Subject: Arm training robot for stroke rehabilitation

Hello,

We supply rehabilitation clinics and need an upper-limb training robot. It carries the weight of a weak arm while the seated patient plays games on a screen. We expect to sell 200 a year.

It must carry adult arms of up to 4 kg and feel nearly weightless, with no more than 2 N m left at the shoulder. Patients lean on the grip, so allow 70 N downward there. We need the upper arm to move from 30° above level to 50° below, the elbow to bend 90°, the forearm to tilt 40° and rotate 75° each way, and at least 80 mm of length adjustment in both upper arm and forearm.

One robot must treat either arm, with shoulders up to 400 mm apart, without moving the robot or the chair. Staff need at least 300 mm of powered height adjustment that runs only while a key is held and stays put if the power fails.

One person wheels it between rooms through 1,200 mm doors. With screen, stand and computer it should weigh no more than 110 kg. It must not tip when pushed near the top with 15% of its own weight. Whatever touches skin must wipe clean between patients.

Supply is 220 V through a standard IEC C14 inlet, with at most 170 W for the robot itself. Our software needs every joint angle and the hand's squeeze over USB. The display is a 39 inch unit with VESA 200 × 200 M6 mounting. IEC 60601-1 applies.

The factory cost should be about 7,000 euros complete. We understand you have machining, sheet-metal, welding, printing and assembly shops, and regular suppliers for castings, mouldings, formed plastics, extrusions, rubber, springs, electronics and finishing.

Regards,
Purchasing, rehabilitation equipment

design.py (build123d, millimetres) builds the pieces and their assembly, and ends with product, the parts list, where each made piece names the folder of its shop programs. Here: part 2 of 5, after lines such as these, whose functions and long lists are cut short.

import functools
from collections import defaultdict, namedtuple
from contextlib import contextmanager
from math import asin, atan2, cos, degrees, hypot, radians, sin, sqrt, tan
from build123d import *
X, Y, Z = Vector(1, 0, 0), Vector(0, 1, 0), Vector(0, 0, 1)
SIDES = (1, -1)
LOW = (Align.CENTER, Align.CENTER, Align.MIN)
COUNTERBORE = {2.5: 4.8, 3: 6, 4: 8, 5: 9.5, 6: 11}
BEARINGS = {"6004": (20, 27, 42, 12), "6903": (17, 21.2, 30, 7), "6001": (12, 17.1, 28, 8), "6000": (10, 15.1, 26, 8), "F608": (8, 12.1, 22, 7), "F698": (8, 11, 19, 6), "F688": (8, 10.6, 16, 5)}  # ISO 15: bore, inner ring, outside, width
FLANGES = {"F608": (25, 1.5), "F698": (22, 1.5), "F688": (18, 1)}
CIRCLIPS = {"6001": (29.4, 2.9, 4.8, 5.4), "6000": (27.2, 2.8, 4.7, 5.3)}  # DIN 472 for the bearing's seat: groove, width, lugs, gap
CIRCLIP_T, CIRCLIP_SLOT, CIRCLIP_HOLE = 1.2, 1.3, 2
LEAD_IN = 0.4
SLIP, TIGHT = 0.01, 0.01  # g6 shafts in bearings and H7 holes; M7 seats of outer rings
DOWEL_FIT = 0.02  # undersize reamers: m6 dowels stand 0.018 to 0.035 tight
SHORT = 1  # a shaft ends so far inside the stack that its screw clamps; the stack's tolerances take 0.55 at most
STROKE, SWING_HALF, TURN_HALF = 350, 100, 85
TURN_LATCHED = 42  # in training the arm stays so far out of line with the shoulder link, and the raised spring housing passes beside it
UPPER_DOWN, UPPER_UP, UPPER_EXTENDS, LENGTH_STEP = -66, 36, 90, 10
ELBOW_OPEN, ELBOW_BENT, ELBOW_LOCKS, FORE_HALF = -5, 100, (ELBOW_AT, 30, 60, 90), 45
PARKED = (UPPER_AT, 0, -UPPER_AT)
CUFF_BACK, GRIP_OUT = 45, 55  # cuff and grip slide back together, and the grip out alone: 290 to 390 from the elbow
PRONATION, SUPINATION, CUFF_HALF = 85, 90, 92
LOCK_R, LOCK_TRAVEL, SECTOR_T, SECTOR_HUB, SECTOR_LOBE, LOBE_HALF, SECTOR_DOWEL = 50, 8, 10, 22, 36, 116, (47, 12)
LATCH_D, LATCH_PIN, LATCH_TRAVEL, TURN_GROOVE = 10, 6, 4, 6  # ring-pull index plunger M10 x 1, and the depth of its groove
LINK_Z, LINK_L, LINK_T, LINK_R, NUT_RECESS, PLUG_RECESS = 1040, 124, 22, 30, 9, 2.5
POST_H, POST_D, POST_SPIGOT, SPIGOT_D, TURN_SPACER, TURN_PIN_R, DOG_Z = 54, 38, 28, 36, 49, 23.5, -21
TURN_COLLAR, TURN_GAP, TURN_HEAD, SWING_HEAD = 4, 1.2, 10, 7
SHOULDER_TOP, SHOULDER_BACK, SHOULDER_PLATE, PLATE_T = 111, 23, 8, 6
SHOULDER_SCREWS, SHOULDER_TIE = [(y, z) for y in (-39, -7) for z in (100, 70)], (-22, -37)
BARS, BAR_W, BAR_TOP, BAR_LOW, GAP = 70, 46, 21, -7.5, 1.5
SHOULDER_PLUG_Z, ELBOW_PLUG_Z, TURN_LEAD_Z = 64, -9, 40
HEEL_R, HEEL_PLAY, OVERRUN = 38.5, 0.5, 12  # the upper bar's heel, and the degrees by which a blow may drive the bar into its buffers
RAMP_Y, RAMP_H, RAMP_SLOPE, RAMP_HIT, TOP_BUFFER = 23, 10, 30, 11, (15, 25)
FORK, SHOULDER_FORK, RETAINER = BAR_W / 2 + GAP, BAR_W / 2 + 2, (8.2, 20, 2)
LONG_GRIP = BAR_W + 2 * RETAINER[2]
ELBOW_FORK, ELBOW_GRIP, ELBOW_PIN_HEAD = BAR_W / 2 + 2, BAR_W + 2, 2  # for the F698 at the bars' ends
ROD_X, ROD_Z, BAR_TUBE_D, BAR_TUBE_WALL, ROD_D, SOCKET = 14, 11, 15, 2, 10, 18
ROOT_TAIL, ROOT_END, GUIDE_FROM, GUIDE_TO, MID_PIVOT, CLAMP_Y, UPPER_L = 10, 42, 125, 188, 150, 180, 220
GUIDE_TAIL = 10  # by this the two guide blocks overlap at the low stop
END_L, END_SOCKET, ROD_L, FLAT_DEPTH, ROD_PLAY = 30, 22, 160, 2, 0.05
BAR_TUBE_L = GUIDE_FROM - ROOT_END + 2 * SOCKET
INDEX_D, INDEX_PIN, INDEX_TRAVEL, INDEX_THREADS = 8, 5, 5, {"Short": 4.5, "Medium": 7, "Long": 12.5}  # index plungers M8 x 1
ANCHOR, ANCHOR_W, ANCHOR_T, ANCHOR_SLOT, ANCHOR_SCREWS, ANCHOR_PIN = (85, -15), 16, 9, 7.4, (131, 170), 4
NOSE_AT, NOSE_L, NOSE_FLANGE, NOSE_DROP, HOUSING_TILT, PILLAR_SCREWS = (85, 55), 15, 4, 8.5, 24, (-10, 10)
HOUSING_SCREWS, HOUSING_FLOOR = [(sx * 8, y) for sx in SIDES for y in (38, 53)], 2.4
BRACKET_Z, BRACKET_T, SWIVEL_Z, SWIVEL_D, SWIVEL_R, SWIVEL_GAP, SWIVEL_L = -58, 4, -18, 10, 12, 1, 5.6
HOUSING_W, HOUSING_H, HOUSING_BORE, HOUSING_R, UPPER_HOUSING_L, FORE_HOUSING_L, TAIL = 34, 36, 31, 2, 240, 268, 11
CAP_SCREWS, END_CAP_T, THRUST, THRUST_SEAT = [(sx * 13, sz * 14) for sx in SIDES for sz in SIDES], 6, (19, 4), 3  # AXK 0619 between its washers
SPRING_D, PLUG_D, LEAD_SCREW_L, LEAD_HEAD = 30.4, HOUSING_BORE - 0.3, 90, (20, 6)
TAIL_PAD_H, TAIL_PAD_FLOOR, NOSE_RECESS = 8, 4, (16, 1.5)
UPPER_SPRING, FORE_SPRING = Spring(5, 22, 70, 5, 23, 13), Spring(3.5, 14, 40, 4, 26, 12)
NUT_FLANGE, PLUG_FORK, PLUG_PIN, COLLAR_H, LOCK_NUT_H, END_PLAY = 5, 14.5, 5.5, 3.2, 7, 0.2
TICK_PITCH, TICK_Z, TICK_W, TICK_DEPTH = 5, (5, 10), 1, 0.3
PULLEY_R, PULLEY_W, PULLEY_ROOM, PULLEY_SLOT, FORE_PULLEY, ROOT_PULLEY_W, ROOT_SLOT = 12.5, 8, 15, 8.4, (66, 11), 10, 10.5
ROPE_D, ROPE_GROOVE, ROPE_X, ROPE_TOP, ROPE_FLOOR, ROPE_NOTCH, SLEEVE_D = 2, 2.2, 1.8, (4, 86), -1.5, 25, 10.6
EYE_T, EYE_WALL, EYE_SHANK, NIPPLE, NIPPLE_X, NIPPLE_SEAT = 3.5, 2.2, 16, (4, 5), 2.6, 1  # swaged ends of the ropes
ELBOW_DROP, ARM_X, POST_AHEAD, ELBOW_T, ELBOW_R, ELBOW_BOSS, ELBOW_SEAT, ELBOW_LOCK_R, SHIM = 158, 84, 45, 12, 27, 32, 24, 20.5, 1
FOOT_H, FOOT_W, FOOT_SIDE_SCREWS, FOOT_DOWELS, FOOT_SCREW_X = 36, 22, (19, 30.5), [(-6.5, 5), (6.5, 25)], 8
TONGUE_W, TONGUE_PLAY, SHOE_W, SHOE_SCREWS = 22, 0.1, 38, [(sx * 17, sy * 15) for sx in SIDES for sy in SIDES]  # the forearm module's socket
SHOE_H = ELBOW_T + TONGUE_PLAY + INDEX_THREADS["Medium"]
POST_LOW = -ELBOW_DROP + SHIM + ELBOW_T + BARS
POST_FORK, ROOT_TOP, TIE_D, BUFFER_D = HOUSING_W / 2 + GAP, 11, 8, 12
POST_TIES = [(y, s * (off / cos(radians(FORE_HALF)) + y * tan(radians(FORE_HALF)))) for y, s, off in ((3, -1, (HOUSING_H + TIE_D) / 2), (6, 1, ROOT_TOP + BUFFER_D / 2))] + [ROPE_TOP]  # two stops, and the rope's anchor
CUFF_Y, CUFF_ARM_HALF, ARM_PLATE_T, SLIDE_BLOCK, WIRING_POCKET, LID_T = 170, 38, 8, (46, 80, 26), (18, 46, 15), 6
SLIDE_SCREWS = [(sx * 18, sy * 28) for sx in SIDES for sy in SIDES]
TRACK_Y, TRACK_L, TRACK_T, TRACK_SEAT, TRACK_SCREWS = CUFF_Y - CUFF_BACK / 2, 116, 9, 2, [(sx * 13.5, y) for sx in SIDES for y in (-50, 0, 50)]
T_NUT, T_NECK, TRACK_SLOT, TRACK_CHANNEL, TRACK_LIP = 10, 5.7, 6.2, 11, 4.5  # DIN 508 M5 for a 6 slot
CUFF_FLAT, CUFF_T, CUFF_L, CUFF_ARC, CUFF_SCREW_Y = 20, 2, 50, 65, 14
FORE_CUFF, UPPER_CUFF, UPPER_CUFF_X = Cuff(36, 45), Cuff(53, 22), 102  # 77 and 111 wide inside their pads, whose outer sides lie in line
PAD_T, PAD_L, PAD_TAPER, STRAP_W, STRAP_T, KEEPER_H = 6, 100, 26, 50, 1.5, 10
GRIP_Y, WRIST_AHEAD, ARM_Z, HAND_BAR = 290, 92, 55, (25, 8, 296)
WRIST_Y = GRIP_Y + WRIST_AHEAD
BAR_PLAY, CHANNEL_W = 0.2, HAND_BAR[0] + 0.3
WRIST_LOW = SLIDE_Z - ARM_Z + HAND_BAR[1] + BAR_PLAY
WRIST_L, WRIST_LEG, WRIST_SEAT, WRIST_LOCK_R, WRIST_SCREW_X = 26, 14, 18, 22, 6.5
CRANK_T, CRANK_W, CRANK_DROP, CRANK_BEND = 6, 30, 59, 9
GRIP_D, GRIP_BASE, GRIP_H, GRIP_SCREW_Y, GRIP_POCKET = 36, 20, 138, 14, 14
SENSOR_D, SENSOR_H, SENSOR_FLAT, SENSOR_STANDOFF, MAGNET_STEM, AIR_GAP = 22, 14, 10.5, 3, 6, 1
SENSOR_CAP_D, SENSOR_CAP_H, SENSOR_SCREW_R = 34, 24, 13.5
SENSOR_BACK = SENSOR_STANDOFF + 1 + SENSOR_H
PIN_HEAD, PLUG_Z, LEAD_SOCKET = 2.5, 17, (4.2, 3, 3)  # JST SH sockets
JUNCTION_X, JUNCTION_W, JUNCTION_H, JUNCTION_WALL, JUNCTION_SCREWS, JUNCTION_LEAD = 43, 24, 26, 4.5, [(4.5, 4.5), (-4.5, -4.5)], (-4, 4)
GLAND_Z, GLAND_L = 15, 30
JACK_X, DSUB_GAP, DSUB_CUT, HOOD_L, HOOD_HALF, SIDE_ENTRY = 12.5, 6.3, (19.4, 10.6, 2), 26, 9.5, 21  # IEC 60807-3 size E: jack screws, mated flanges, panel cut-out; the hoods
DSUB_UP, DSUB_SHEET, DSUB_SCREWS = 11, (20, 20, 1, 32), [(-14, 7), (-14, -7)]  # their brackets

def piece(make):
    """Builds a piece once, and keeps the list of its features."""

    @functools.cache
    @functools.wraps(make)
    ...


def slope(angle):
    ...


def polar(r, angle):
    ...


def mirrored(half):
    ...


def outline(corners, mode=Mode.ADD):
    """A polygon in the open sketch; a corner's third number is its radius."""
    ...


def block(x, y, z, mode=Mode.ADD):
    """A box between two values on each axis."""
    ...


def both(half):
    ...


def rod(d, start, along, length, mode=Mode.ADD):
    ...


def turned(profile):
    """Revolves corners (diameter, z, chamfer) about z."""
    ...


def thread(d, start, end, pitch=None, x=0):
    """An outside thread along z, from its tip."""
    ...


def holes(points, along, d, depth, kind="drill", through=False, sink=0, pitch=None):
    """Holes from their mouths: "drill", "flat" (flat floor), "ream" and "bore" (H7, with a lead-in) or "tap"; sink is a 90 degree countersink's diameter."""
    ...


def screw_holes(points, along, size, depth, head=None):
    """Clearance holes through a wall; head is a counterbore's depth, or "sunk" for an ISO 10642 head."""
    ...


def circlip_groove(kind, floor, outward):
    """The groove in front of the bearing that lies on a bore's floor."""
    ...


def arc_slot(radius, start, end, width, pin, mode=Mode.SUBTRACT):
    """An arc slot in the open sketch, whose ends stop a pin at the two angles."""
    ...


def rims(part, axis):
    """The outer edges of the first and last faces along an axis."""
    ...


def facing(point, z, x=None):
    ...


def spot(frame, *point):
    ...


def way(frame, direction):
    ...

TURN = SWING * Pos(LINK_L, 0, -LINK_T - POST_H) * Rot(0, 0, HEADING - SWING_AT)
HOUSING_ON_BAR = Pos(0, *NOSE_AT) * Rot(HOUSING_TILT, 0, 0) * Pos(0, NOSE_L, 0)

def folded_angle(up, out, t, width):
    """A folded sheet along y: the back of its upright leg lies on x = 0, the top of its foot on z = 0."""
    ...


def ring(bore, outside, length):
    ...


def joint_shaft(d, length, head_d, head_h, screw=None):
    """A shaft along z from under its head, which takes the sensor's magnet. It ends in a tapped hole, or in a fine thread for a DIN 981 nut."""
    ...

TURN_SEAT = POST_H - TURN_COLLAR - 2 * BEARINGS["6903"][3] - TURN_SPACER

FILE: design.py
@piece
def make_shoulder_link():
    with BuildPart() as link:
        with BuildSketch() as plan:
            with Locations((0, 0), (LINK_L, 0)):
                Circle(LINK_R)
            Rectangle(LINK_L, 38, align=(Align.MIN, Align.CENTER))
            fillet([v for v in plan.vertices() if abs(abs(v.Y) - 19) < 0.01], 15)
        extrude(amount=-LINK_T)
        chamfer(rims(link, Axis.Z), 1)
        rod(42, (0, 0, -LINK_T), Z, NUT_RECESS, Mode.SUBTRACT)
        holes([(LINK_L, 0, 0)], -Z, 32, PLUG_RECESS, "bore")
        holes([(LINK_L - TURN_PIN_R, 0, 0)], -Z, LATCH_D, LINK_T, "tap", True, pitch=1)
        holes([(0, 0, 0)], -Z, 20, LINK_T - NUT_RECESS, "ream", True)
        holes([(LINK_L, 0, -PLUG_RECESS)], -Z, 17, LINK_T - PLUG_RECESS, "ream", True)
        holes([(*SECTOR_DOWEL, 0)], -Z, 6 - DOWEL_FIT, 8, "ream")
        holes([(-LINK_R, 0, (NUT_RECESS - LINK_T) / 2)], X, 5, LINK_R - 9.5, "tap", True)
        holes([(LINK_L + LINK_R, 0, -(PLUG_RECESS + LINK_T) / 2)], -X, 5, LINK_R - 8, "tap", True)
    return link.part


@piece
def make_link_plug():
    """Its screw draws the turn shaft up into the link."""
    with BuildPart() as plug:
        turned([(0, -PLUG_RECESS), (31.9, -PLUG_RECESS, 0.5), (31.9, 0.2), (35, 0.2), (35, 2, 1), (0, 2)])
        screw_holes([(0, 0, 2)], -Z, 6, PLUG_RECESS + 2, "sunk")
    return plug.part


@piece
def make_shoulder_post():
    """The latch's pin runs in one deep end of the groove for each arm; pulled, it crosses the shallow middle to change sides."""
    top, seat = POST_H - TURN_GAP, BEARINGS["6903"][2] - TIGHT
    with BuildPart() as post:
        turned([(seat, -POST_SPIGOT, LEAD_IN), (SPIGOT_D - 0.03, -POST_SPIGOT, 0.5), (SPIGOT_D - 0.03, 0), (POST_D, 0), (POST_D, top - 8), (58, top - 8, 1), (58, top, 0.5), (26, top), (26, POST_H - TURN_COLLAR), (seat, POST_H - TURN_COLLAR)])  # 6903 seats
        for start, end, depth in ((-TURN_HALF, TURN_HALF, TURN_GROOVE - LATCH_TRAVEL), (-TURN_HALF, -TURN_LATCHED, TURN_GROOVE), (TURN_LATCHED, TURN_HALF, TURN_GROOVE)):
            with BuildSketch(Plane.XY.offset(top)):
                arc_slot(TURN_PIN_R, 90 + start, 90 + end, LATCH_PIN + 0.6, LATCH_PIN, mode=Mode.ADD)
            extrude(amount=-depth, mode=Mode.SUBTRACT)
        for side in SIDES:
            holes([(0, side * SPIGOT_D / 2, DOG_Z)], Y * -side, 5.1, 3.4, through=True)
    return post.part


@piece
def make_turn_washer():
    with BuildPart() as washer:
        with BuildSketch():
            Circle(28.5)
            Circle(10.8, mode=Mode.SUBTRACT)
            with Locations((-TURN_PIN_R, 0)):
                Circle(LATCH_PIN / 2 + 0.15, mode=Mode.SUBTRACT)
        extrude(amount=1)
    return washer.part


@piece
def make_turn_shaft():
    return joint_shaft(17, POST_H + LINK_T - PLUG_RECESS - SHORT - TURN_SEAT, 21, TURN_HEAD, 6)


@piece
def make_turn_spacer():
    return ring(17.2, 21, TURN_SPACER)


@piece
def make_turn_collar():
    return ring(17.2, 21, TURN_COLLAR)


TURN_SENSOR_Z = TURN_SEAT - TURN_HEAD - SENSOR_STANDOFF
TURN_SENSOR = TURN * facing((0, 0, TURN_SENSOR_Z), -Z, -X)


@piece
def make_shoulder_block():
    """Its hollow underside clears the upper bar's heel, and its rear leg carries the park lock."""

    def under(y):
        return y, y * slope(UPPER_UP + OVERRUN) + (BAR_TOP + 1) / cos(radians(UPPER_UP + OVERRUN))

    back, hollow, seat = -2 * SHOULDER_BACK, HEEL_R + HEEL_PLAY, SHOULDER_TOP + TURN_SENSOR_Z - SENSOR_H
    with BuildPart() as shoulder:
        with BuildSketch(Plane.YZ):
            outline([(back, SHOULDER_TOP), (0, SHOULDER_TOP), (0, 62, 15), (12, 49), under(12), under(0), (0, 0), (-hollow, 0), (-hollow, -9), (back, -9)])
            Circle(hollow, mode=Mode.SUBTRACT)
        extrude(amount=SHOULDER_FORK, both=True)
        block(both(PULLEY_SLOT / 2), (0, 30), (0, 80), Mode.SUBTRACT)  # the ropes pass
        holes([(0, -SHOULDER_BACK, SHOULDER_TOP)], -Z, SPIGOT_D, POST_SPIGOT + 0.3, "bore")
        holes([(0, -SHOULDER_BACK, SHOULDER_TOP)], -Z, SENSOR_D + 0.1, SHOULDER_TOP - seat, "flat")
        for y, along in ((0, -Y), (back, Y)):
            holes([(0, y, SHOULDER_TOP + DOG_Z)], along, 5, 5.3, "tap", True)
        holes([(0, 0, seat + SENSOR_H / 2)], -Y, 3, 12.2, "tap", True)
        holes([(0, -SHOULDER_BACK, SHOULDER_TOP)], -Z, 14, SHOULDER_TOP - TURN_LEAD_Z + 2, "flat")  # sensor's lead
        holes([(0, back, TURN_LEAD_Z)], Y, 8, SHOULDER_BACK - 4)
        holes([(ROD_X, back, 0)], Y, INDEX_D, 0.5 - back - hollow, "tap", True, pitch=1)
        holes([(y, back, SHOULDER_PLUG_Z - x) for x, y in DSUB_SCREWS], Y, 3, 6.5, "tap")
        for side in SIDES:
            holes([(side * SHOULDER_FORK, y, z) for y, z in SHOULDER_SCREWS], X * -side, 4, 9.5, "tap")
    return shoulder.part


def bearing_seats(thickness, heights, kind="F688", side=1):
    holes([(side * thickness / 2, 0, z) for z in heights], X * -side, BEARINGS[kind][2] - TIGHT, thickness, "ream", True)


def sensor_threads(thickness, z):
    holes([(thickness / 2, 0, z + s * SENSOR_SCREW_R) for s in SIDES], -X, 2.5, thickness, "tap", True)


@piece
def make_shoulder_plate():
    back, tip = -2 * SHOULDER_BACK, -BARS - 16 / slope(12.5)
    with BuildPart() as plate:
        with BuildSketch(Plane.YZ):
            outline([(back, SHOULDER_TOP, 2), (0, SHOULDER_TOP, 2), (0, 55, 20), (16, 28, 20), (16, tip, 16), (back, tip + (16 - back) / slope(25), 30)])
        extrude(amount=SHOULDER_PLATE / 2, both=True)
        chamfer(rims(plate, Axis.X), 0.8)
        bearing_seats(SHOULDER_PLATE, (0, -BARS), "F608")
        screw_holes([(SHOULDER_PLATE / 2, y, z) for y, z in (*SHOULDER_SCREWS, SHOULDER_TIE)], -X, 4, SHOULDER_PLATE)
    return plate.part


def tie(length):
    with BuildPart() as spacer:
        turned([(0, -length / 2), (TIE_D, -length / 2, 0.3), (TIE_D, length / 2, 0.3), (0, length / 2)])
        for side in SIDES:
            holes([(0, 0, side * length / 2)], Z * -side, 4, 10, "tap")
    return spacer.part


@piece
def make_shoulder_tie():
    return tie(2 * SHOULDER_FORK)


# ======== Upper arm
@piece
def make_bar_pin():
    return joint_shaft(8, ELBOW_GRIP + 12 - SHORT, 10.5, ELBOW_PIN_HEAD, 5)


@piece
def make_long_pin():
    return joint_shaft(8, LONG_GRIP + 12 - SHORT, 10.5, PIN_HEAD, 5)


def pulley(width, seat):
    """It has a round-bottomed groove for each rope."""
    half, rim = width / 2, 2 * PULLEY_R + ROPE_D + 1.5
    with BuildPart() as wheel:
        turned([(0, -half), (rim, -half, 0.3), (rim, half, 0.3), (0, half)])
        with BuildSketch(Plane.XZ):
            for z in both(ROPE_X):
                SlotCenterPoint((rim / 2, z), (PULLEY_R, z), ROPE_GROOVE)
        revolve(axis=Axis.Z, mode=Mode.SUBTRACT)
        holes([(0, 0, half)], -Z, seat - DOWEL_FIT, width, "ream", True)
    return wheel.part


@piece
def make_root_pulley():  # HK1210 seat
    return pulley(ROOT_PULLEY_W, 16)


@piece
def make_rope_pulley():  # HK0808 seat
    return pulley(PULLEY_W, 12)


@piece
def make_rope_anchor():
    """Lies under the lower guide block, drawn about that bar's pivot; the ropes' eyes are on the pin in its fork."""
    (y, z), end, under = ANCHOR, ANCHOR_SCREWS[1] + 7, BAR_LOW - ANCHOR_T
    with BuildPart() as anchor:
        with BuildSketch(Plane.YZ):
            outline([(y - 7, z - 6, 5), (y + 6, z - 6, 6), (GUIDE_FROM - 1, under, 6), (end, under, 1), (end, BAR_LOW, 1), (GUIDE_FROM - 3, BAR_LOW, 6), (y + 4, z + 6, 6), (y - 7, z + 6, 5)])
        extrude(amount=ANCHOR_W / 2, both=True)
        with BuildSketch():
            SlotCenterPoint((0, y - 5), (0, y + 4), ANCHOR_SLOT)
        extrude(amount=z - 6, mode=Mode.SUBTRACT)
        holes([(ANCHOR_W / 2, y, z)], -X, ANCHOR_PIN - DOWEL_FIT, ANCHOR_W, "ream", True)
        screw_holes([(0, at, under) for at in ANCHOR_SCREWS], Z, 4, ANCHOR_T, "sunk")
    return anchor.part


def bar_body(side):
    """A block of the bars about its pivot, from its side view."""
    extrude(side, BAR_W / 2, both=True)
    holes([(BAR_W / 2, 0, 0)], -X, 8, BAR_W, "ream", True)


def bar_block(start, end, nose=2):
    with BuildSketch(Plane.YZ) as side:
        outline([(start, BAR_LOW, 2), (end, BAR_LOW, min(nose, 6)), (end, BAR_TOP, nose), (start, BAR_TOP, 2)])
    bar_body(side.sketch)


def root_body(side):
    bar_body(side)
    block(both(ROOT_SLOT / 2), (-HEEL_R, ROOT_END), (ROPE_FLOOR, BAR_TOP + RAMP_H), Mode.SUBTRACT)  # the ropes pass
    holes([(s * ROD_X, ROOT_END, ROD_Z) for s in SIDES], -Y, BAR_TUBE_D + 0.1, SOCKET, "flat", sink=BAR_TUBE_D + 0.9)


# The top stop works between the two bars, on a lever of 64 mm: the buffers' axis and seat, in the side view of the upper bar.
BUFFER_WAY = Vector(*polar(1, RAMP_SLOPE - 90))
BUFFER_SEAT = Vector(*polar(BARS, -90 - UPPER_UP)) + (RAMP_Y, BAR_TOP) + polar(RAMP_HIT, RAMP_SLOPE) - BUFFER_WAY * TOP_BUFFER[1]
BUFFERS = [facing((s * ROD_X, BUFFER_SEAT.X, BUFFER_SEAT.Y), (0, BUFFER_WAY.X, BUFFER_WAY.Y)) for s in SIDES]


@piece
def make_root_block():
    """The upper bar's. Its heel, between the shoulder plates, has the park lock's holes and carries the top buffers."""
    near, far = (tuple(BUFFER_SEAT + polar(r, RAMP_SLOPE))[:2] for r in (11.5, -30))
    with BuildPart() as root:
        with BuildSketch(Plane.YZ) as side:
            outline([(ROOT_END, BAR_LOW, 2), (ROOT_END, BAR_TOP, 2), (0, BAR_TOP, 20), (far[0], 12), far, (*near, 8.2), (-4, BAR_LOW, 6)])
            with BuildSketch(mode=Mode.PRIVATE) as beyond:
                Rectangle(2 * HEEL_R, 4 * HEEL_R, align=(Align.MAX, Align.CENTER))
                Circle(HEEL_R, mode=Mode.SUBTRACT)
            add(beyond.sketch, mode=Mode.SUBTRACT)
            fillet([v for v in side.vertices() if v.X < BUFFER_SEAT.X and abs(v.Y) > 1], 1.5)
        root_body(side.sketch)
        with BuildSketch() as fork:  # for the pulley
            SlotCenterPoint((0, -HEEL_R), (0, PULLEY_ROOM), ROOT_SLOT)
        extrude(fork.sketch, BAR_TOP, both=True, mode=Mode.SUBTRACT)
        holes([at.position for at in BUFFERS], way(BUFFERS[0], -Z), 4, 9, "tap")
        for angle in PARKED:
            holes([(ROD_X, *polar(HEEL_R, 180 - angle))], (0, *polar(1, -angle)), INDEX_PIN + 0.1, INDEX_TRAVEL)
    return root.part


@piece
def make_lower_root_block():
    """The top buffers land on its ramp. At the low stop the ropes lie on its pin, which turns with them, and dip through the notch in its channel's floor."""
    top = BAR_TOP + RAMP_H
    with BuildPart() as root:
        with BuildSketch(Plane.YZ) as side:
            outline([(-ROOT_TAIL, BAR_LOW, 6), (ROOT_END, BAR_LOW, 2), (ROOT_END, top, 1), (RAMP_Y + RAMP_H / slope(RAMP_SLOPE), top), (RAMP_Y, BAR_TOP, 8.5), (-ROOT_TAIL, BAR_TOP, 14)])
        root_body(side.sketch)
        with BuildSketch() as notch:
            SlotCenterPoint((0, ROOT_END), (0, ROPE_NOTCH), ROOT_SLOT)
        extrude(notch.sketch, BAR_LOW, mode=Mode.SUBTRACT)
    return root.part

@piece
def make_guide_block():
    """At the low stop the upper bar's lies flat on the tail of the lower bar's, whatever length is set."""
    start, end, clamp = GUIDE_FROM - MID_PIVOT, GUIDE_TO - MID_PIVOT, CLAMP_Y - MID_PIVOT
    with BuildPart() as guide:
        bar_block(start - GUIDE_TAIL, end)
        holes([(s * ROD_X, start - GUIDE_TAIL, ROD_Z) for s in SIDES], Y, BAR_TUBE_D + 0.1, SOCKET + GUIDE_TAIL, "flat", sink=BAR_TUBE_D + 0.9)
        holes([(s * ROD_X, start + SOCKET, ROD_Z) for s in SIDES], Y, ROD_D, end - start - SOCKET, "ream", True)
        holes([(0, y - MID_PIVOT, BAR_LOW) for y in ANCHOR_SCREWS], Z, 4, 8.5, "tap")
        holes([(-ROD_X, clamp, BAR_TOP)], -Z, 5, 6, "tap", True)
        for z, along in ((BAR_TOP, -Z), (BAR_LOW, Z)):  # the plunger stands above the upper bar, and under the lower
            holes([(ROD_X, clamp, z)], along, INDEX_D, abs(z - ROD_Z) - 2, "tap", True, pitch=1)
        screw_holes([(0, y, BAR_LOW) for y in PILLAR_SCREWS], Z, 5, BAR_TOP - BAR_LOW, 5.5)
    return guide.part


@piece
def make_end_block():
    with BuildPart() as end:
        bar_block(-END_L, 9, nose=14)
        holes([(s * ROD_X, -END_L, ROD_Z) for s in SIDES], Y, ROD_D, END_SOCKET, "ream")
    return end.part


@piece
def make_bar_tube():
    with BuildPart() as tube:
        Cylinder(BAR_TUBE_D / 2, BAR_TUBE_L, align=LOW)
        Cylinder(BAR_TUBE_D / 2 - BAR_TUBE_WALL, BAR_TUBE_L, align=LOW, mode=Mode.SUBTRACT)
    return tube.part


ROD_END = UPPER_L - END_L + END_SOCKET
ROD_FLAT = (ROD_END - CLAMP_Y - 2.5, ROD_END - CLAMP_Y + 2.5 + UPPER_EXTENDS)
ROD_PROFILE = [(0, 0), (ROD_D - ROD_PLAY, 0, 0.5), (ROD_D - ROD_PLAY, ROD_L, 0.5), (0, ROD_L)]  # cold-drawn bar


@piece
def make_bar_rod():
    """The ends of its flat meet the stop screw."""
    with BuildPart() as bar:
        turned(ROD_PROFILE)
        block(both(ROD_D), (ROD_D / 2 - FLAT_DEPTH, ROD_D), ROD_FLAT, Mode.SUBTRACT)
    return bar.part


@piece
def make_index_rod():
    """The plunger's pin drops into one of its holes: that bears the bar's 1,100 N, and sets both bars to one length."""
    with BuildPart() as bar:
        turned(ROD_PROFILE)
        holes([(0, ROD_D / 2, ROD_END - CLAMP_Y + out) for out in range(0, UPPER_EXTENDS + 1, LENGTH_STEP)], -Y, INDEX_PIN + 0.1, INDEX_TRAVEL, "flat")
    return bar.part


def side_plate(width, low, high):
    """An upright plate, round above; it is round below too if nothing is screwed under it."""
    with BuildSketch(Plane.YZ) as side:
        outline(mirrored([(width / 2, low, width / 2 - 0.5 if high + low == -BARS else 1.5), (width / 2, high, width / 2 - 0.5)]))
    chamfer(rims(extrude(side.sketch, PLATE_T / 2, both=True), Axis.X), 0.8)


@piece
def make_middle_plate():
    """The bearings' flanges hold it from inside, and the washers on the pins from outside."""
    with BuildPart() as plate:
        side_plate(25, -BARS - 13, 13)
        bearing_seats(PLATE_T, (0, -BARS), side=-1)
        holes([(PLATE_T / 2, 0, z) for z in (0, -BARS)], -X, RETAINER[1] + 0.5, 1.7, "flat")
        holes([(-PLATE_T / 2, 0, SWIVEL_Z)], X, 8, PLATE_T, "tap", True)
    return plate.part


def foot_holes(low):
    screw_holes([(PLATE_T / 2, 0, low + z) for z in FOOT_SIDE_SCREWS], -X, 5, PLATE_T)
    holes([(PLATE_T / 2, y, low + z) for y, z in FOOT_DOWELS], -X, 4, PLATE_T, "ream", True)


@piece
def make_elbow_plate():
    with BuildPart() as plate:
        side_plate(25, -ELBOW_DROP, 13)
        bearing_seats(PLATE_T, (0, -BARS), "F698")
        sensor_threads(PLATE_T, -BARS)
        holes([(PLATE_T / 2, y, ELBOW_PLUG_Z + x) for x, y in DSUB_SCREWS], -X, 3, PLATE_T, "tap", True)
        foot_holes(-ELBOW_DROP)
    return plate.part


def fork_foot(width, base=((FOOT_W / 2, 0),)):
    """Two dowels a side bear the forearm's pitching moment; base is the lower end of its side view."""
    with BuildSketch(Plane.YZ) as view:
        outline(mirrored([*base, (FOOT_W / 2, FOOT_H)]))
    extrude(view.sketch, width / 2, both=True)
    for side in SIDES:
        holes([(side * width / 2, 0, z) for z in FOOT_SIDE_SCREWS], X * -side, 5, 11.5, "tap")
        holes([(side * width / 2, y, z) for y, z in FOOT_DOWELS], X * -side, 4 - DOWEL_FIT, 6.5, "ream")


@piece
def make_elbow_foot():
    """Its wide base is the roof of the forearm module's socket."""
    with BuildPart() as foot:
        fork_foot(2 * ELBOW_FORK, [(SHOE_W / 2, 0), (SHOE_W / 2, 14, 4), (FOOT_W / 2, 22, 8.5)])
        holes([(x, y, 0) for x, y in SHOE_SCREWS], Z, 4, 12, "tap")
    return foot.part


@piece
def make_elbow_shoe():
    """The tongue of either forearm module slides in from its side. Floor and roof bear its moments; the plunger only keeps it from sliding out."""
    with BuildPart() as shoe:
        with BuildSketch():
            RectangleRounded(2 * FORK, SHOE_W, 1)
        extrude(amount=-SHOE_H)
        block(both(FORK), both((TONGUE_W + TONGUE_PLAY) / 2), (-ELBOW_T - TONGUE_PLAY, 0), Mode.SUBTRACT)
        screw_holes([(x, y, -SHOE_H) for x, y in SHOE_SCREWS], Z, 4, SHOE_H)
        holes([(0, 0, -SHOE_H)], Z, INDEX_D, INDEX_THREADS["Medium"], "tap", True, pitch=1)
    return shoe.part


@piece
def make_plug_bracket():
    t = DSUB_SHEET[2]
    with BuildPart() as bracket:
        folded_angle(*DSUB_SHEET)
        with BuildSketch(Plane.YZ), Locations((0, DSUB_UP)):
            RectangleRounded(*DSUB_CUT)
        extrude(amount=-t, mode=Mode.SUBTRACT)
        holes([(0, y, DSUB_UP) for y in both(JACK_X)], -X, 3.2, t, through=True)
        screw_holes([(x, y, -t) for x, y in DSUB_SCREWS], Z, 3, t)
    return bracket.part


@piece
def make_housing_pillar():
    seat = Pos(0, -MID_PIVOT, -BAR_TOP) * HOUSING_ON_BAR * Pos(0, 0, -HOUSING_H / 2)

    def top(y):
        return y, seat.position.Z + (y - seat.position.Y) * slope(HOUSING_TILT)

    with BuildPart() as pillar:
        with BuildSketch(Plane.YZ):
            outline([(-16, 0), (16, 0), top(16), top(-16)])
        extrude(amount=12, both=True)
        holes([(0, y, 0) for y in PILLAR_SCREWS], Z, 5, 14, "tap")
        holes([spot(seat, x, y, 0) for x, y in HOUSING_SCREWS], way(seat, -Z), 3, 8.5, "tap")
    return pillar.part


# ======== Balancers
def housing_section():
    with BuildSketch() as section:
        RectangleRounded(HOUSING_W, HOUSING_H, HOUSING_R)
        Circle(HOUSING_BORE / 2, mode=Mode.SUBTRACT)
    return section.sketch


def scale_slot(end, length):
    return end - 2.5 - length, end - 2.5


def scale_ticks(end, count):
    """The first stands at the pointer when the support is full."""
    return [end - END_PLAY - COLLAR_H - NUT_FLANGE / 2 - k * TICK_PITCH for k in range(count)]


def spring_housing(start, end, slot, ticks):
    """The extrusion along y, with the pointer's slot and scale in both sides and the end cap's threads."""
    extrude(Plane.XZ.offset(-end) * housing_section(), end - start)
    with BuildSketch(Plane.YZ) as window:
        with Locations((sum(scale_slot(end, slot)) / 2, 0)):
            SlotOverall(slot, 6)
    extrude(window.sketch, HOUSING_W, both=True, mode=Mode.SUBTRACT)
    for side in SIDES:
        with BuildSketch(Plane.YZ.offset(side * HOUSING_W / 2)) as marks:
            with Locations(*[(y, sum(TICK_Z) / 2) for y in scale_ticks(end, ticks)]):
                SlotCenterToCenter(TICK_Z[1] - TICK_Z[0], TICK_W, rotation=90)
        extrude(marks.sketch, TICK_DEPTH, both=True, mode=Mode.SUBTRACT)
    holes([(x, end, z) for x, z in CAP_SCREWS], -Y, 3, 7.5, "tap")


UPPER_SLOT, UPPER_TICKS, FORE_SLOT, FORE_TICKS = 110, 6, 60, 6


@piece
def make_upper_spring_housing():
    with BuildPart() as housing:
        spring_housing(0, UPPER_HOUSING_L, UPPER_SLOT, UPPER_TICKS)
        holes([(x, y, HOUSING_H / 2) for x, y in HOUSING_SCREWS], -Z, 7.5, HOUSING_H - HOUSING_FLOOR, "flat")
        screw_holes([(x, y, HOUSING_H / 2) for x, y in HOUSING_SCREWS], -Z, 3, HOUSING_H)
        holes([(x, 0, z) for x, z in CAP_SCREWS], Y, 3, 7.5, "tap")
    return housing.part


RELIEF = [(-TAIL, ROOT_TOP), (29, ROOT_TOP), (49, HOUSING_H / 2)]  # the top is cut down to clear the post's tie
RELIEF_R = 10


@piece
def make_forearm_housing():
    top = HOUSING_H / 2
    with BuildPart() as housing:
        spring_housing(-TAIL, FORE_HOUSING_L, FORE_SLOT, FORE_TICKS)
        with BuildSketch(Plane.YZ):
            outline([RELIEF[0], (*RELIEF[1], RELIEF_R), RELIEF[2], (-TAIL, top)])
        extrude(amount=HOUSING_W, both=True, mode=Mode.SUBTRACT)
        with BuildSketch():  # rope and pulley pass
            SlotCenterPoint((0, 40), (0, FORE_PULLEY[0] + PULLEY_ROOM), PULLEY_SLOT)
        extrude(amount=top, mode=Mode.SUBTRACT)
        holes([(HOUSING_W / 2, 0, 0)], -X, 8, HOUSING_W, "ream", True)
        holes([(HOUSING_W / 2, *FORE_PULLEY)], -X, 8 - DOWEL_FIT, HOUSING_W, "ream", True)
        holes([(x, TRACK_Y + y, -top) for x, y in TRACK_SCREWS], Z, 3, 7, "tap")
    return housing.part


@piece
def make_housing_cap():
    with BuildPart() as cap:
        with BuildSketch():
            RectangleRounded(HOUSING_W, HOUSING_H, HOUSING_R)
        extrude(amount=END_CAP_T)
        holes([(0, 0, END_CAP_T)], -Z, THRUST[0] + 0.5, THRUST_SEAT, "flat")
        holes([(0, 0, END_CAP_T)], -Z, 6.2, END_CAP_T, through=True)
        screw_holes([(x, z, END_CAP_T) for x, z in CAP_SCREWS], -Z, 3, END_CAP_T)
    return cap.part


@piece
def make_housing_nose():
    """The ropes' fixed ends pass its flange and are swaged behind it, so they draw it against the housing."""
    with BuildPart() as nose:
        with BuildSketch():
            RectangleRounded(HOUSING_W, HOUSING_H, HOUSING_R)
        extrude(amount=NOSE_FLANGE)
        rod(18, (0, -NOSE_DROP, 0), Z, NOSE_L)
        chamfer(nose.edges().sort_by(Axis.Z)[-1], 1)
        holes([(0, -NOSE_DROP, NOSE_L)], -Z, 11, NOSE_L, through=True, sink=12.5)
        holes([(0, 0, 0)], Z, *NOSE_RECESS, "flat")  # room for the spring's pulley at the low stop
        seats = [(x, PULLEY_R, NOSE_FLANGE) for x in both(NIPPLE_X)]
        holes(seats, -Z, NIPPLE[0] + 0.1, NIPPLE_SEAT, "flat")
        holes(seats, -Z, ROPE_GROOVE, NOSE_FLANGE, through=True)
        screw_holes([(x, y, NOSE_FLANGE) for x, y in CAP_SCREWS], -Z, 3, NOSE_FLANGE)
    return nose.part


def spigot(spring):
    """A plug's thread, and the relief behind it."""
    return spring.grip + spring.pitch


def spring_plug(spring, flange):
    """The spring's end coils are screwed onto its spigot."""
    root, end = spring.thread - 1.3 * spring.pitch, spigot(spring)
    turned([(0, -flange), (PLUG_D, -flange, 0.5), (PLUG_D, 0, 0.5), (root, 0), (root, spring.pitch), (spring.thread, spring.pitch), (spring.thread, end, 0.5), (0, end)])
    thread(spring.thread, end, spring.pitch, spring.pitch)


def adjusting_nut(spring):
    with BuildPart() as nut:
        spring_plug(spring, NUT_FLANGE)
        holes([(0, 0, spigot(spring))], -Z, 6, NUT_FLANGE + spigot(spring), "tap", True)
        holes([(PLUG_D / 2, 0, -NUT_FLANGE / 2)], -X, 3, 6, "tap")
    return nut.part


def rope_plug(spring):
    """Slides in the housing, with the pulley in its fork."""
    with BuildPart() as plug:
        spring_plug(spring, PLUG_FORK)
        block(both(PULLEY_SLOT / 2), both(PLUG_D), (-PLUG_FORK, PULLEY_ROOM - PLUG_PIN), Mode.SUBTRACT)
        holes([(PLUG_D / 2, 0, -PLUG_PIN)], -X, 8 - DOWEL_FIT, PLUG_D, "ream", True)
    return plug.part


@piece
def make_upper_adjusting_nut():
    return adjusting_nut(UPPER_SPRING)


@piece
def make_upper_rope_plug():
    return rope_plug(UPPER_SPRING)


@piece
def make_forearm_adjusting_nut():
    return adjusting_nut(FORE_SPRING)


@piece
def make_forearm_rope_plug():
    return rope_plug(FORE_SPRING)


@piece
def make_forearm_sleeve():
    """Stands across the housing's bore, so that the pin clamps through solid metal; the ropes' eyes lie round it."""
    with BuildPart() as spacer:
        half = sqrt(HOUSING_BORE ** 2 - (SLEEVE_D - 0.6) ** 2) / 2
        turned([(0, -half), (SLEEVE_D, -half, 0.3), (SLEEVE_D, half, 0.3), (0, half)])
        holes([(0, 0, half)], -Z, 8.2, 2 * half, through=True)
    return spacer.part


@piece
def make_sensor_cap():
    """The sensor seats on the step in its bore; two close holes centre it on the joint."""
    with BuildPart() as cap:
        turned([(SENSOR_D + 0.1, 0, LEAD_IN), (SENSOR_CAP_D, 0, 0.3), (SENSOR_CAP_D, SENSOR_CAP_H, 0.6), (0, SENSOR_CAP_H), (0, SENSOR_CAP_H - 4), (18, SENSOR_CAP_H - 4), (18, SENSOR_BACK), (SENSOR_D + 0.1, SENSOR_BACK)])
        holes([(0, 0, SENSOR_CAP_H)], -Z, 8, 4, through=True)
        heads = [(s * SENSOR_SCREW_R, 0, SENSOR_CAP_H) for s in SIDES]
        holes(heads, -Z, COUNTERBORE[2.5], 2.8, "flat")
        holes(heads, -Z, 2.6, SENSOR_CAP_H, through=True)
        holes([(0, SENSOR_CAP_D / 2, 12)], -Y, 3, (SENSOR_CAP_D - SENSOR_D) / 2 + 0.2, "tap", True)
    return cap.part


# ======== Elbow and forearm
GLANDS = [facing(Z * GLAND_Z - along * JUNCTION_W / 2, -along, Z) for along in (X, Y)]


@piece
def make_elbow_housing():
    """Its arm ends in the tongue that goes into the socket under the elbow."""
    edge = [(0, 14), (ARM_X - FORK - 9, 14, 5), (ARM_X - FORK - 3, TONGUE_W / 2, 9), (ARM_X + FORK, TONGUE_W / 2, 3)]
    with BuildPart() as housing:
        with BuildSketch() as plan:
            Circle(ELBOW_R)
            outline(edge + [(x, -y, *r) for x, y, *r in reversed(edge)])
            fillet([v for v in plan.vertices() if 0 < v.X < ELBOW_R], 12)
        extrude(amount=-ELBOW_T)
        rod(2 * ELBOW_R - 2, (0, 0, 0), -Z, ELBOW_BOSS)
        holes([(0, 0, 0)], -Z, BEARINGS["6001"][2] - TIGHT, ELBOW_SEAT, "bore")  # 6001 seats
        circlip_groove("6001", (0, 0, -ELBOW_SEAT), Z)
        holes([(0, 0, 0)], -Z, 20, ELBOW_BOSS, through=True)
        holes([(-ELBOW_LOCK_R, 0, 0)], -Z, 6 - DOWEL_FIT, 14.5, "ream")  # stop pin
        holes([(*polar(ELBOW_LOCK_R, a), 0) for a in sorted({s * (90 - bend) for bend in ELBOW_LOCKS for s in SIDES})], -Z, INDEX_PIN + 0.1, INDEX_TRAVEL + 1)  # the plunger's, for either arm
        holes([(s * SENSOR_SCREW_R, 0, -ELBOW_BOSS) for s in SIDES], Z, 2.5, 5, "tap")
        holes([(ARM_X, 0, -ELBOW_T)], Z, INDEX_PIN + 0.1, INDEX_TRAVEL + 1)  # the module latch's
    return housing.part


@piece
def make_elbow_link():
    """Turned over, it serves the left arm."""
    end, near, far = ARM_X + POST_FORK + PLATE_T, POST_AHEAD - 13, POST_AHEAD + 13
    with BuildPart() as link:
        with BuildSketch() as plan:
            Circle(ELBOW_R)
            outline([(13, -9), (42, near, 15), (end, near, 4), (end, far, 4), (22, far, 30), (-13, 9)])
            fillet([v for v in plan.vertices() if abs(hypot(v.X, v.Y) - ELBOW_R) < 0.01 and abs(v.Y) > 1], 12)
            arc_slot(ELBOW_LOCK_R, 180 - ELBOW_BENT, 180 - ELBOW_OPEN, 6.5, 6)
        extrude(amount=ELBOW_T / 2, both=True)
        chamfer(rims(link, Axis.Z), 0.8)
        holes([(0, 0, ELBOW_T / 2)], -Z, 12, ELBOW_T, "ream", True)
        holes([(0, -ELBOW_LOCK_R, ELBOW_T / 2)], -Z, INDEX_D, ELBOW_T, "tap", True, pitch=1)
        screw_holes([(ARM_X + s * FOOT_SCREW_X, POST_AHEAD, ELBOW_T / 2) for s in SIDES], -Z, 5, ELBOW_T)
        holes([(JUNCTION_X + x, POST_AHEAD + y, ELBOW_T / 2) for x, y in JUNCTION_SCREWS], -Z, 3, ELBOW_T, "tap", True)
    return link.part


@piece
def make_elbow_shaft():
    return joint_shaft(12, ELBOW_SEAT + SHIM + ELBOW_T - SHORT, 16, ELBOW_BOSS - ELBOW_SEAT + 1, 6)


@piece
def make_elbow_spacer():
    return ring(12.2, 16, ELBOW_SEAT - 2 * BEARINGS["6001"][3])


@piece
def make_elbow_disc():
    with BuildPart() as disc:
        turned([(0, 0), (28, 0, 0.3), (28, 6, 1.2), (0, 6)])
        screw_holes([(0, 0, 6)], -Z, 6, 6, "sunk")
    return disc.part


@piece
def make_post_foot():
    with BuildPart() as foot:
        fork_foot(2 * POST_FORK)
        holes([(s * FOOT_SCREW_X, 0, 0) for s in SIDES], Z, 5, 11.5, "tap")
    return foot.part


@piece
def make_post_plate():
    with BuildPart() as plate:
        side_plate(24, POST_LOW, ROPE_TOP[1] + 10)
        bearing_seats(PLATE_T, (0,))
        sensor_threads(PLATE_T, 0)
        screw_holes([(PLATE_T / 2, y, z) for y, z in POST_TIES], -X, 4, PLATE_T)
        foot_holes(POST_LOW)
    return plate.part


@piece
def make_post_tie():
    return tie(2 * POST_FORK)


@piece
def make_forearm_pin():
    return joint_shaft(8, HOUSING_W + 12 - SHORT, 10.5, PIN_HEAD, 5)


@piece
def make_junction_box():
    """The elbow link closes it from below. The leads are soldered together inside, behind the glands that grip their jackets."""
    room = JUNCTION_W - 2 * JUNCTION_WALL
    with BuildPart() as case:
        with BuildSketch():
            RectangleRounded(JUNCTION_W, JUNCTION_W, 3)
        extrude(amount=JUNCTION_H)
        chamfer(case.edges().group_by(Axis.Z)[-1], 1)
        with BuildSketch():
            RectangleRounded(room, room, 3.5)
        extrude(amount=JUNCTION_H - JUNCTION_WALL, mode=Mode.SUBTRACT)
        screw_holes([(x, y, JUNCTION_H) for x, y in JUNCTION_SCREWS], -Z, 3, JUNCTION_WALL)
        holes([(*JUNCTION_LEAD, JUNCTION_H)], -Z, 5, JUNCTION_WALL, through=True)
        for at in GLANDS:
            holes([at.position], way(at, -Z), 8, JUNCTION_WALL, "tap", True)
    return case.part


@piece
def make_forearm_track():
    """Lies under the forearm housing; the ends of its slot stop the cuff arm's T-nut."""
    corner = sqrt(TRACK_SLOT ** 2 - T_NECK ** 2)
    with BuildPart() as track:
        with BuildSketch():
            RectangleRounded(HOUSING_W, TRACK_L, 3)
            SlotCenterToCenter(CUFF_BACK + T_NUT - corner, TRACK_SLOT, rotation=90, mode=Mode.SUBTRACT)
        extrude(amount=TRACK_T)
        block(both(TRACK_CHANNEL / 2), both(TRACK_L), (TRACK_LIP, TRACK_T), Mode.SUBTRACT)
        screw_holes([(x, y, 0) for x, y in TRACK_SCREWS], Z, 3, TRACK_T, 3.2)
    return track.part


@piece
def make_cuff_arm():
    edge = HOUSING_W / 2 + 5
    with BuildPart() as plate:
        with BuildSketch():
            outline([(edge, -28, 4), (edge, 28, 4), *[(-ARM_X - SLIDE_BLOCK[0] / 2, s * CUFF_ARM_HALF, 4) for s in SIDES]])
        extrude(amount=ARM_PLATE_T)
        block(both((HOUSING_W + BAR_PLAY) / 2), both(CUFF_ARM_HALF), (ARM_PLATE_T - TRACK_SEAT, ARM_PLATE_T), Mode.SUBTRACT)  # the track guides it
        screw_holes([(0, 0, 0)], Z, 5, ARM_PLATE_T - TRACK_SEAT)
        screw_holes([(x - ARM_X, y, ARM_PLATE_T) for x, y in SLIDE_SCREWS], -Z, 4, ARM_PLATE_T)
        holes([(-ARM_X, 0, ARM_PLATE_T)], -Z, 6, ARM_PLATE_T, "tap", True)
    return plate.part


@piece
def make_slide_block():
    with BuildPart() as guide:
        with BuildSketch():
            RectangleRounded(*SLIDE_BLOCK[:2], 3)
        extrude(amount=SLIDE_BLOCK[2])
        block(both(HAND_BAR[0] / 2 + 0.15), both(SLIDE_BLOCK[1]), (0, HAND_BAR[1] + BAR_PLAY), Mode.SUBTRACT)
        screw_holes([(x, y, 0) for x, y in SLIDE_SCREWS], Z, 4, SLIDE_BLOCK[2])
        with BuildSketch(Plane.XY.offset(SLIDE_BLOCK[2])):  # the connectors of harness and hand are wired here, once they are screwed in
            RectangleRounded(*WIRING_POCKET[:2], 3.5)
        extrude(amount=-WIRING_POCKET[2], mode=Mode.SUBTRACT)
        for side in SIDES:
            holes([(0, -side * SLIDE_BLOCK[1] / 2, PLUG_Z)], Y * side, 10, (SLIDE_BLOCK[1] - WIRING_POCKET[1]) / 2, "tap", True)
            holes([(-side * SLIDE_BLOCK[0] / 2, 0, PLUG_Z)], X * side, 6, (SLIDE_BLOCK[0] - WIRING_POCKET[0]) / 2, "tap", True)
    return guide.part


@piece
def make_slide_lid():
    with BuildPart() as lid:
        with BuildSketch():
            RectangleRounded(*SLIDE_BLOCK[:2], 3)
        extrude(amount=LID_T)
        holes([(x, y, LID_T) for x, y in SLIDE_SCREWS] + [(0, s * CUFF_SCREW_Y, LID_T) for s in SIDES], -Z, 4, LID_T, "tap", True)
    return lid.part


def cradle(radius, thickness, arc, rise=0):
    """The section of a sheet on z = 0 that is flat in the middle and rolled up at both sides, on an inside radius."""
    centre = Vector(CUFF_FLAT / 2, radius + thickness)
    with BuildSketch(Plane.XZ) as section:
        with BuildLine():
            for r in (radius, radius + thickness):
                Line((0, centre.Y - r), (centre.X, centre.Y - r))
                CenterArc(centre, r, -90, arc)
            ends = [centre + polar(r, arc - 90) for r in (radius, radius + thickness)]
            Polyline(ends[0], ends[0] + polar(rise, arc), ends[1] + polar(rise, arc), ends[1])
            Line((0, 0), (0, thickness))
        make_face()
        mirror(about=Plane.YZ)
    return section.sketch


CUFF_LIP, CUFF_CORNER = 8, 6


def cuff_shell(size):
    with BuildPart() as cuff:
        extrude(cradle(size.r, CUFF_T, CUFF_ARC, CUFF_LIP), CUFF_L / 2, both=True)
        fillet(cuff.edges().filter_by(lambda e: abs(e.length - CUFF_T) < 0.01).group_by(Axis.Z)[-1], CUFF_CORNER)
        screw_holes([(0, s * CUFF_SCREW_Y, CUFF_T) for s in SIDES], -Z, 4, CUFF_T)
    return cuff.part


@piece
def make_cuff_shell():
    return cuff_shell(FORE_CUFF)


@piece
def make_upper_cuff_shell():
    return cuff_shell(UPPER_CUFF)


def wing_half(height):
    """Half the length of a pad's wing, so far up it."""
    return PAD_L / 2 - height * slope(PAD_TAPER)


def cuff_pad(size):
    """Closed-cell foam with a wipe-clean polyurethane skin; its wings tuck into the strap's keepers, so it comes out between patients."""
    with BuildPart() as pad:
        extrude(cradle(size.r - STRAP_T - PAD_T, PAD_T, 90, size.rise), PAD_L / 2, both=True)
        with BuildSketch(Plane.YZ):
            for side in SIDES:
                outline([(side * y, size.r - STRAP_T + z) for y, z in ((PAD_L / 2, 0), (PAD_L / 2, size.rise), (wing_half(size.rise), size.rise))])
        extrude(amount=2 * size.r, both=True, mode=Mode.SUBTRACT)
        holes([(0, s * CUFF_SCREW_Y, PAD_T) for s in SIDES], -Z, 9, PAD_T, through=True)
    return pad.part


@piece
def make_cuff_pad():
    return cuff_pad(FORE_CUFF)


@piece
def make_upper_cuff_pad():
    return cuff_pad(UPPER_CUFF)


BRACKET_W, BRACKET_OUT, BRACKET_TAPER = 40, UPPER_CUFF_X - FORK - PLATE_T + 10, 14
BRACKET_TIP = SWIVEL_Z - BRACKET_Z + SWIVEL_R / sin(radians(BRACKET_TAPER))  # where the upright's tapered edges would meet
BRACKET_SHEET = (BRACKET_TIP - BRACKET_W / 2 / slope(BRACKET_TAPER), BRACKET_OUT, BRACKET_T, BRACKET_W)


@piece
def make_cuff_bracket():
    """Hangs on a swivel on either middle plate, so that the cuff tilts with the patient's arm; the cuff sits on z = 0."""
    with BuildPart() as bracket:
        folded_angle(*BRACKET_SHEET)
        with BuildSketch(Plane.YZ):
            outline([*[(y, BRACKET_SHEET[0]) for y in both(BRACKET_W / 2)], (0, BRACKET_TIP, SWIVEL_R)])
        extrude(amount=-BRACKET_T)
        holes([(0, 0, SWIVEL_Z - BRACKET_Z)], -X, SWIVEL_D + 2, BRACKET_T, "ream", True)  # ISO 3547 bush
        holes([(FORK + PLATE_T + SWIVEL_GAP - UPPER_CUFF_X, s * CUFF_SCREW_Y, 0) for s in SIDES], -Z, 4, BRACKET_T, "tap", True)
    return bracket.part


# ======== Hand
@piece
def make_hand_bar():
    """The star knob's tip rides in the groove underneath, whose ends stop the slide."""
    w, t, length = HAND_BAR
    with BuildPart() as bar:
        block(both(w / 2), (WRIST_LEG - length, WRIST_LEG), (-t, 0))
        with BuildSketch(Plane.XY.offset(-t)):
            with Locations((0, CUFF_Y - WRIST_Y - GRIP_OUT / 2)):
                SlotOverall(GRIP_OUT + 6, 8, rotation=90)
        extrude(amount=2, mode=Mode.SUBTRACT)
        screw_holes([(s * WRIST_SCREW_X, WRIST_LEG / 2, -t) for s in SIDES], Z, 4, t, "sunk")
    return bar.part


@piece
def make_wrist_post():
    half = HAND_BAR[0] / 2
    with BuildPart() as post:
        with BuildSketch(Plane.XZ) as face:
            Circle(19)
            outline(mirrored([(half, WRIST_LOW), (half, 0)]))
            fillet([v for v in face.vertices() if -19 < v.Y < -1], 12)
        extrude(amount=-WRIST_LEG)
        rod(38, (0, 0, 0), Y, WRIST_L)
        holes([(0, 0, 0)], Y, BEARINGS["6000"][2] - TIGHT, WRIST_SEAT, "bore")  # 6000 seats
        circlip_groove("6000", (0, WRIST_SEAT, 0), -Y)
        holes([(0, 0, 0)], Y, 19, WRIST_L, through=True)
        holes([(0, 0, -WRIST_LOCK_R)], Y, 5, WRIST_LEG, "tap", True)
        holes([(s * SENSOR_SCREW_R, WRIST_L, 0) for s in SIDES], -Y, 2.5, 5, "tap")
        holes([(s * WRIST_SCREW_X, WRIST_LEG / 2, WRIST_LOW) for s in SIDES], Z, 4, 13.5, "tap")
    return post.part


@piece
def make_wrist_shaft():
    return joint_shaft(10, WRIST_SEAT + SHIM + CRANK_T - SHORT, 14, WRIST_L - WRIST_SEAT + 1, 5)


def crank_head(low):
    """The crank's upright leg about the forearm's axis, down to low."""
    with BuildSketch() as leg:
        Circle(WRIST_LOCK_R + 10)
        outline(mirrored([(40, 12), (40, 40)]), Mode.SUBTRACT)
        outline(mirrored([(CRANK_W / 2, low), (CRANK_W / 2, 0)]))
        fillet([v for v in leg.vertices() if v.Y > low + 1 and abs(v.Y) > 1], 5)
        arc_slot(WRIST_LOCK_R, 270 - PRONATION, 270 + SUPINATION, 5.6, 5)
    return leg.sketch


def crank_foot(near):
    """The crank's leg under the hand, about the grip, as far as near."""
    with BuildSketch() as leg:
        Circle(21)
        outline(mirrored([(CRANK_W / 2, 0), (CRANK_W / 2, near)]))
        fillet([v for v in leg.vertices() if 1 < v.Y < 21], 8)
    return leg.sketch


CRANK_UP, CRANK_BACK = CRANK_DROP - CRANK_BEND, WRIST_AHEAD - SHIM - CRANK_T - CRANK_BEND


@piece
def make_grip_crank():
    with BuildPart() as crank:
        extrude(Plane.XZ.offset(SHIM) * crank_head(-CRANK_UP), CRANK_T)
        revolve(crank.faces().sort_by(Axis.Z)[0], Axis((0, CRANK_BACK - WRIST_AHEAD, -CRANK_UP), -X), 90)
        extrude(Pos(0, -WRIST_AHEAD, -CRANK_DROP - CRANK_T) * crank_foot(CRANK_BACK), CRANK_T)
        holes([(0, -SHIM, 0)], -Y, 10, CRANK_T, "ream", True)
        screw_holes([(0, s * GRIP_SCREW_Y - WRIST_AHEAD, -CRANK_DROP - CRANK_T) for s in SIDES], Z, 4, CRANK_T, "sunk")
    return crank.part

GRIP_LAND, GRIP_STEM, GRIP_WALL = 14, 25, 3


@piece
def make_grip_core():
    """Air from the gap under the sleeve reaches the transducer by the cross hole and the bore."""
    land, top = GRIP_BASE + GRIP_LAND, GRIP_H - 5
    with BuildPart() as core:
        turned([(0, 0), (42, 0, 0.5), (42, GRIP_BASE, 2), (GRIP_D - 2 * GRIP_WALL, GRIP_BASE), (GRIP_D - 2 * GRIP_WALL, land, 1), (GRIP_STEM, land), (GRIP_STEM, top, 1), (0, top)])
        holes([(0, 0, top)], -Z, GRIP_STEM - 6, 80)  # for lightness
        holes([(0, 0, 0)], Z, 18, GRIP_POCKET, "flat")
        holes([(0, 0, GRIP_POCKET)], Z, 5, 7, "tap")
        holes([(0, 0, GRIP_POCKET)], Z, 3.5, land + 6 - GRIP_POCKET)
        holes([(GRIP_STEM / 2, 0, land + 4)], -X, 3, GRIP_STEM / 2)
        holes([(21, 0, 5)], -X, 5, 13, through=True)  # the transducer's lead
        holes([(0, s * GRIP_SCREW_Y, 0) for s in SIDES], Z, 4, 10, "tap")
    return core.part


def grip_skin():
    with BuildSketch(Plane.XZ) as half:
        outline([(0, GRIP_BASE), (GRIP_D / 2, GRIP_BASE), (GRIP_D / 2, GRIP_H, 9), (0, GRIP_H)])
    return half.sketch


def grip_room():
    with BuildSketch(Plane.XZ) as half:
        inside = GRIP_D / 2 - GRIP_WALL + 0.02
        outline([(0, GRIP_BASE), (inside, GRIP_BASE), (inside, GRIP_H - 20), (GRIP_STEM / 2 + 0.02, GRIP_H - 14), (GRIP_STEM / 2 + 0.02, GRIP_H - 5), (0, GRIP_H - 5)])
    return half.sketch


@piece
def make_grip_sleeve():
    with BuildPart() as sleeve:
        revolve(grip_skin(), Axis.Z)
        revolve(grip_room(), Axis.Z, mode=Mode.SUBTRACT)
    return sleeve.part


# ======== Standard parts
HEADS = {"ISO4762": {2.5: (4.5, 2.5), 3: (5.5, 3), 4: (7, 4), 5: (8.5, 5), 6: (10, 6), 8: (13, 8)}, "ISO7380": {3: (5.7, 1.65), 4: (7.6, 2.2), 5: (9.5, 2.75), 6: (10.5, 3.3)}}


def hexagon(across_flats, z, height, mode=Mode.ADD):
    with BuildSketch(Plane.XY.offset(z)) as section:
        RegularPolygon(across_flats / 2, 6, major_radius=False)
    extrude(section.sketch, height, mode=mode)


@piece
def make_screw(standard, d, length):
    with BuildPart() as screw:
        tip = [(0, -length), (d, -length, 0.12 * d)]
        if standard in HEADS:
            across, top = HEADS[standard][d]
            crown = [(across, top, 0.08 * d)] if standard == "ISO4762" else [(across, 0.15 * top), (0.9 * across, 0.42 * top), (0.68 * across, 0.78 * top), (0.42 * across, top)]
            turned([*tip, (d, 0), (across, 0), *crown, (0, top)])
        else:
            top = 0
            turned([*tip, (d, -0.62 * d), (2.24 * d, 0), (0, 0)] if standard == "ISO10642" else [*tip, (d, 0), (0, 0)])
        hexagon({"ISO4762": 0.8, "ISO4026": 0.5}.get(standard, 0.62) * d, top, -0.45 * d, Mode.SUBTRACT)
    return screw.part


@piece
def make_dowel(d, length):
    with BuildPart() as pin:
        turned([(0, 0), (d, 0, 0.4), (d, length, 0.4), (0, length)])
    return pin.part


@piece
def make_washer(bore, outside, thickness):
    return ring(bore, outside, thickness)


@piece
def make_circlip(kind):  # DIN 472, sprung into its groove
    groove, width, lug, gap = CIRCLIPS[kind]
    outer = groove / 2
    reach = outer - lug + CIRCLIP_HOLE
    turn = degrees(asin((gap / 2 + CIRCLIP_HOLE) / reach))
    with BuildPart() as circlip:
        with BuildSketch() as flat:
            Circle(outer + width)
            with Locations((0, -0.2 * width)):
                Circle(outer - 0.8 * width, mode=Mode.SUBTRACT)
            with Locations(Rot(0, 0, turn) * Pos(-gap / 4, -outer)):
                Rectangle(2 * CIRCLIP_HOLE + gap / 2, 2 * lug)
            mirror(about=Plane.YZ)
            Circle(outer, mode=Mode.INTERSECT)
            Rectangle(gap, groove, align=(Align.CENTER, Align.MAX), mode=Mode.SUBTRACT)
            fillet(flat.vertices(), 0.2 * width)
            with Locations(*[polar(reach, side * turn - 90) for side in SIDES]):
                Circle(CIRCLIP_HOLE / 2, mode=Mode.SUBTRACT)
        extrude(amount=CIRCLIP_T)
    return circlip.part


@piece
def make_needle_bearing(shaft, length):
    return ring(shaft + 0.03, shaft + 4, length)


@piece
def make_swivel_bush():  # ISO 3547, as fitted
    bore, outside, end = SWIVEL_D + 0.05, SWIVEL_D + 2.05, SWIVEL_GAP + BRACKET_T
    with BuildPart() as bush:
        turned([(bore, 0), (15, 0), (15, SWIVEL_GAP), (outside, SWIVEL_GAP), (outside, end, 0.3), (bore, end)])
    return bush.part


@piece
def make_swivel_screw():
    with BuildPart() as screw:
        turned([(0, -PLATE_T), (8, -PLATE_T, 0.6), (8, 0), (SWIVEL_D, 0), (SWIVEL_D, SWIVEL_L), (16, SWIVEL_L), (16, SWIVEL_L + 1.8, 0.4), (0, SWIVEL_L + 1.8)])
        hexagon(5, SWIVEL_L + 1.8, -4, Mode.SUBTRACT)
        thread(8, -PLATE_T, 0)
    return screw.part


@piece
def make_hexagon_nut(d, across_flats, height):
    with BuildPart() as nut:
        hexagon(across_flats, 0, height)
        holes([(0, 0, 0)], Z, d, height, "tap", True)
    return nut.part


@piece
def make_lock_nut():  # ISO 7040
    with BuildPart() as nut:
        hexagon(10, 0, 5.2)
        turned([(0, 5), (9.4, 5), (9.4, 7, 0.7), (0, 7)])
        holes([(0, 0, 0)], Z, 6, 7, "tap", True)
    return nut.part


@piece
def make_t_nut():  # DIN 508
    with BuildPart() as nut:
        Box(T_NUT, T_NUT, 4, align=LOW)
        block(both(T_NECK / 2), both(T_NUT / 2), (-4, 0))
        holes([(0, 0, -4)], Z, 5, 8, "tap", True)
    return nut.part


@piece
def make_earth_tag():
    with BuildPart() as tag:
        turned([(4.3, 0), (8, 0), (8, 0.8), (4.3, 0.8)])
        block((-8, -3), both(2), (0, 0.8))
        block((-14, -7), both(2), (0, 4))
    return tag.part


@piece
def make_dome_nut():
    with BuildPart() as nut:
        hexagon(10, 0, 5)
        Cylinder(4.75, 12, align=LOW)
        fillet(nut.edges().sort_by(Axis.Z)[-1], 4.5)
        holes([(0, 0, 0)], Z, 6, 7.2, "flat")
    return nut.part


@piece
def make_shaft_nut(d, outside, height):  # DIN 981
    with BuildPart() as nut:
        turned([(0, 0), (outside, 0, 1), (outside, height, 1), (0, height)])
        with PolarLocations(outside / 2, 4):
            Box(4, 4, 2 * height, mode=Mode.SUBTRACT)
        holes([(0, 0, 0)], Z, d, height, "tap", True, pitch=1)
    return nut.part


@piece
def make_inner_ring(kind):
    bore, shoulder, _, width = BEARINGS[kind]
    with BuildPart() as inner:
        if kind in FLANGES:  # it stands 0.5 out at each side
            low = -FLANGES[kind][1] - 0.5
            turned([(bore, low), (shoulder, low), (shoulder, 0.6), (shoulder + 2, 0.6), (shoulder + 2, 2.4), (shoulder, 2.4), (shoulder, low + width + 1), (bore, low + width + 1)])
        else:
            turned([(bore, 0), (shoulder, 0), (shoulder, width), (bore, width)])
    return inner.part


@piece
def make_outer_ring(kind):
    _, shoulder, outside, width = BEARINGS[kind]
    with BuildPart() as outer:
        if kind in FLANGES:  # its flange lies under z = 0
            across, thick = FLANGES[kind]
            turned([(shoulder + 0.1, -thick), (across, -thick), (across, 0), (outside, 0), (outside, width - thick, 0.3), (shoulder + 0.1, width - thick), (shoulder + 0.1, 2.42), (shoulder + 2.1, 2.42), (shoulder + 2.1, 0.58), (shoulder + 0.1, 0.58)])
        else:
            turned([(shoulder + 0.1, 0), (outside, 0, 0.5), (outside, width, 0.5), (shoulder + 0.1, width)])
    return outer.part


@piece
def make_tension_spring(spring, length):
    mean, start, closed = SPRING_D - spring.wire, spring.grip + 0.6 * spring.wire, spring.grip + 1.3 * spring.wire
    path = Edge.make_helix((length - 2 * start) / spring.coils, length - 2 * start, mean / 2, (0, 0, start)).rotate(Axis.Z, 20)
    turns = Wire([path.trim(k / spring.coils, (k + 1) / spring.coils) for k in range(spring.coils)])
    with BuildPart() as coils:
        for z, along in ((0, Z), (length, -Z)):
            rod(SPRING_D + 0.1, (0, 0, z), along, closed)
            holes([(0, 0, z)], along, spring.thread, closed, "tap", True, pitch=spring.pitch)
        with BuildSketch(Plane(path @ 0, x_dir=polar(1, 20), z_dir=path % 0)):
            Circle(spring.wire / 2)
        sweep(path=turns, is_frenet=True)
    return coils.part


@piece
def make_bumper():
    with BuildPart() as foot:
        turned([(0, -3), (8.4, -3), (10, 0), (0, 0)])
    return foot.part
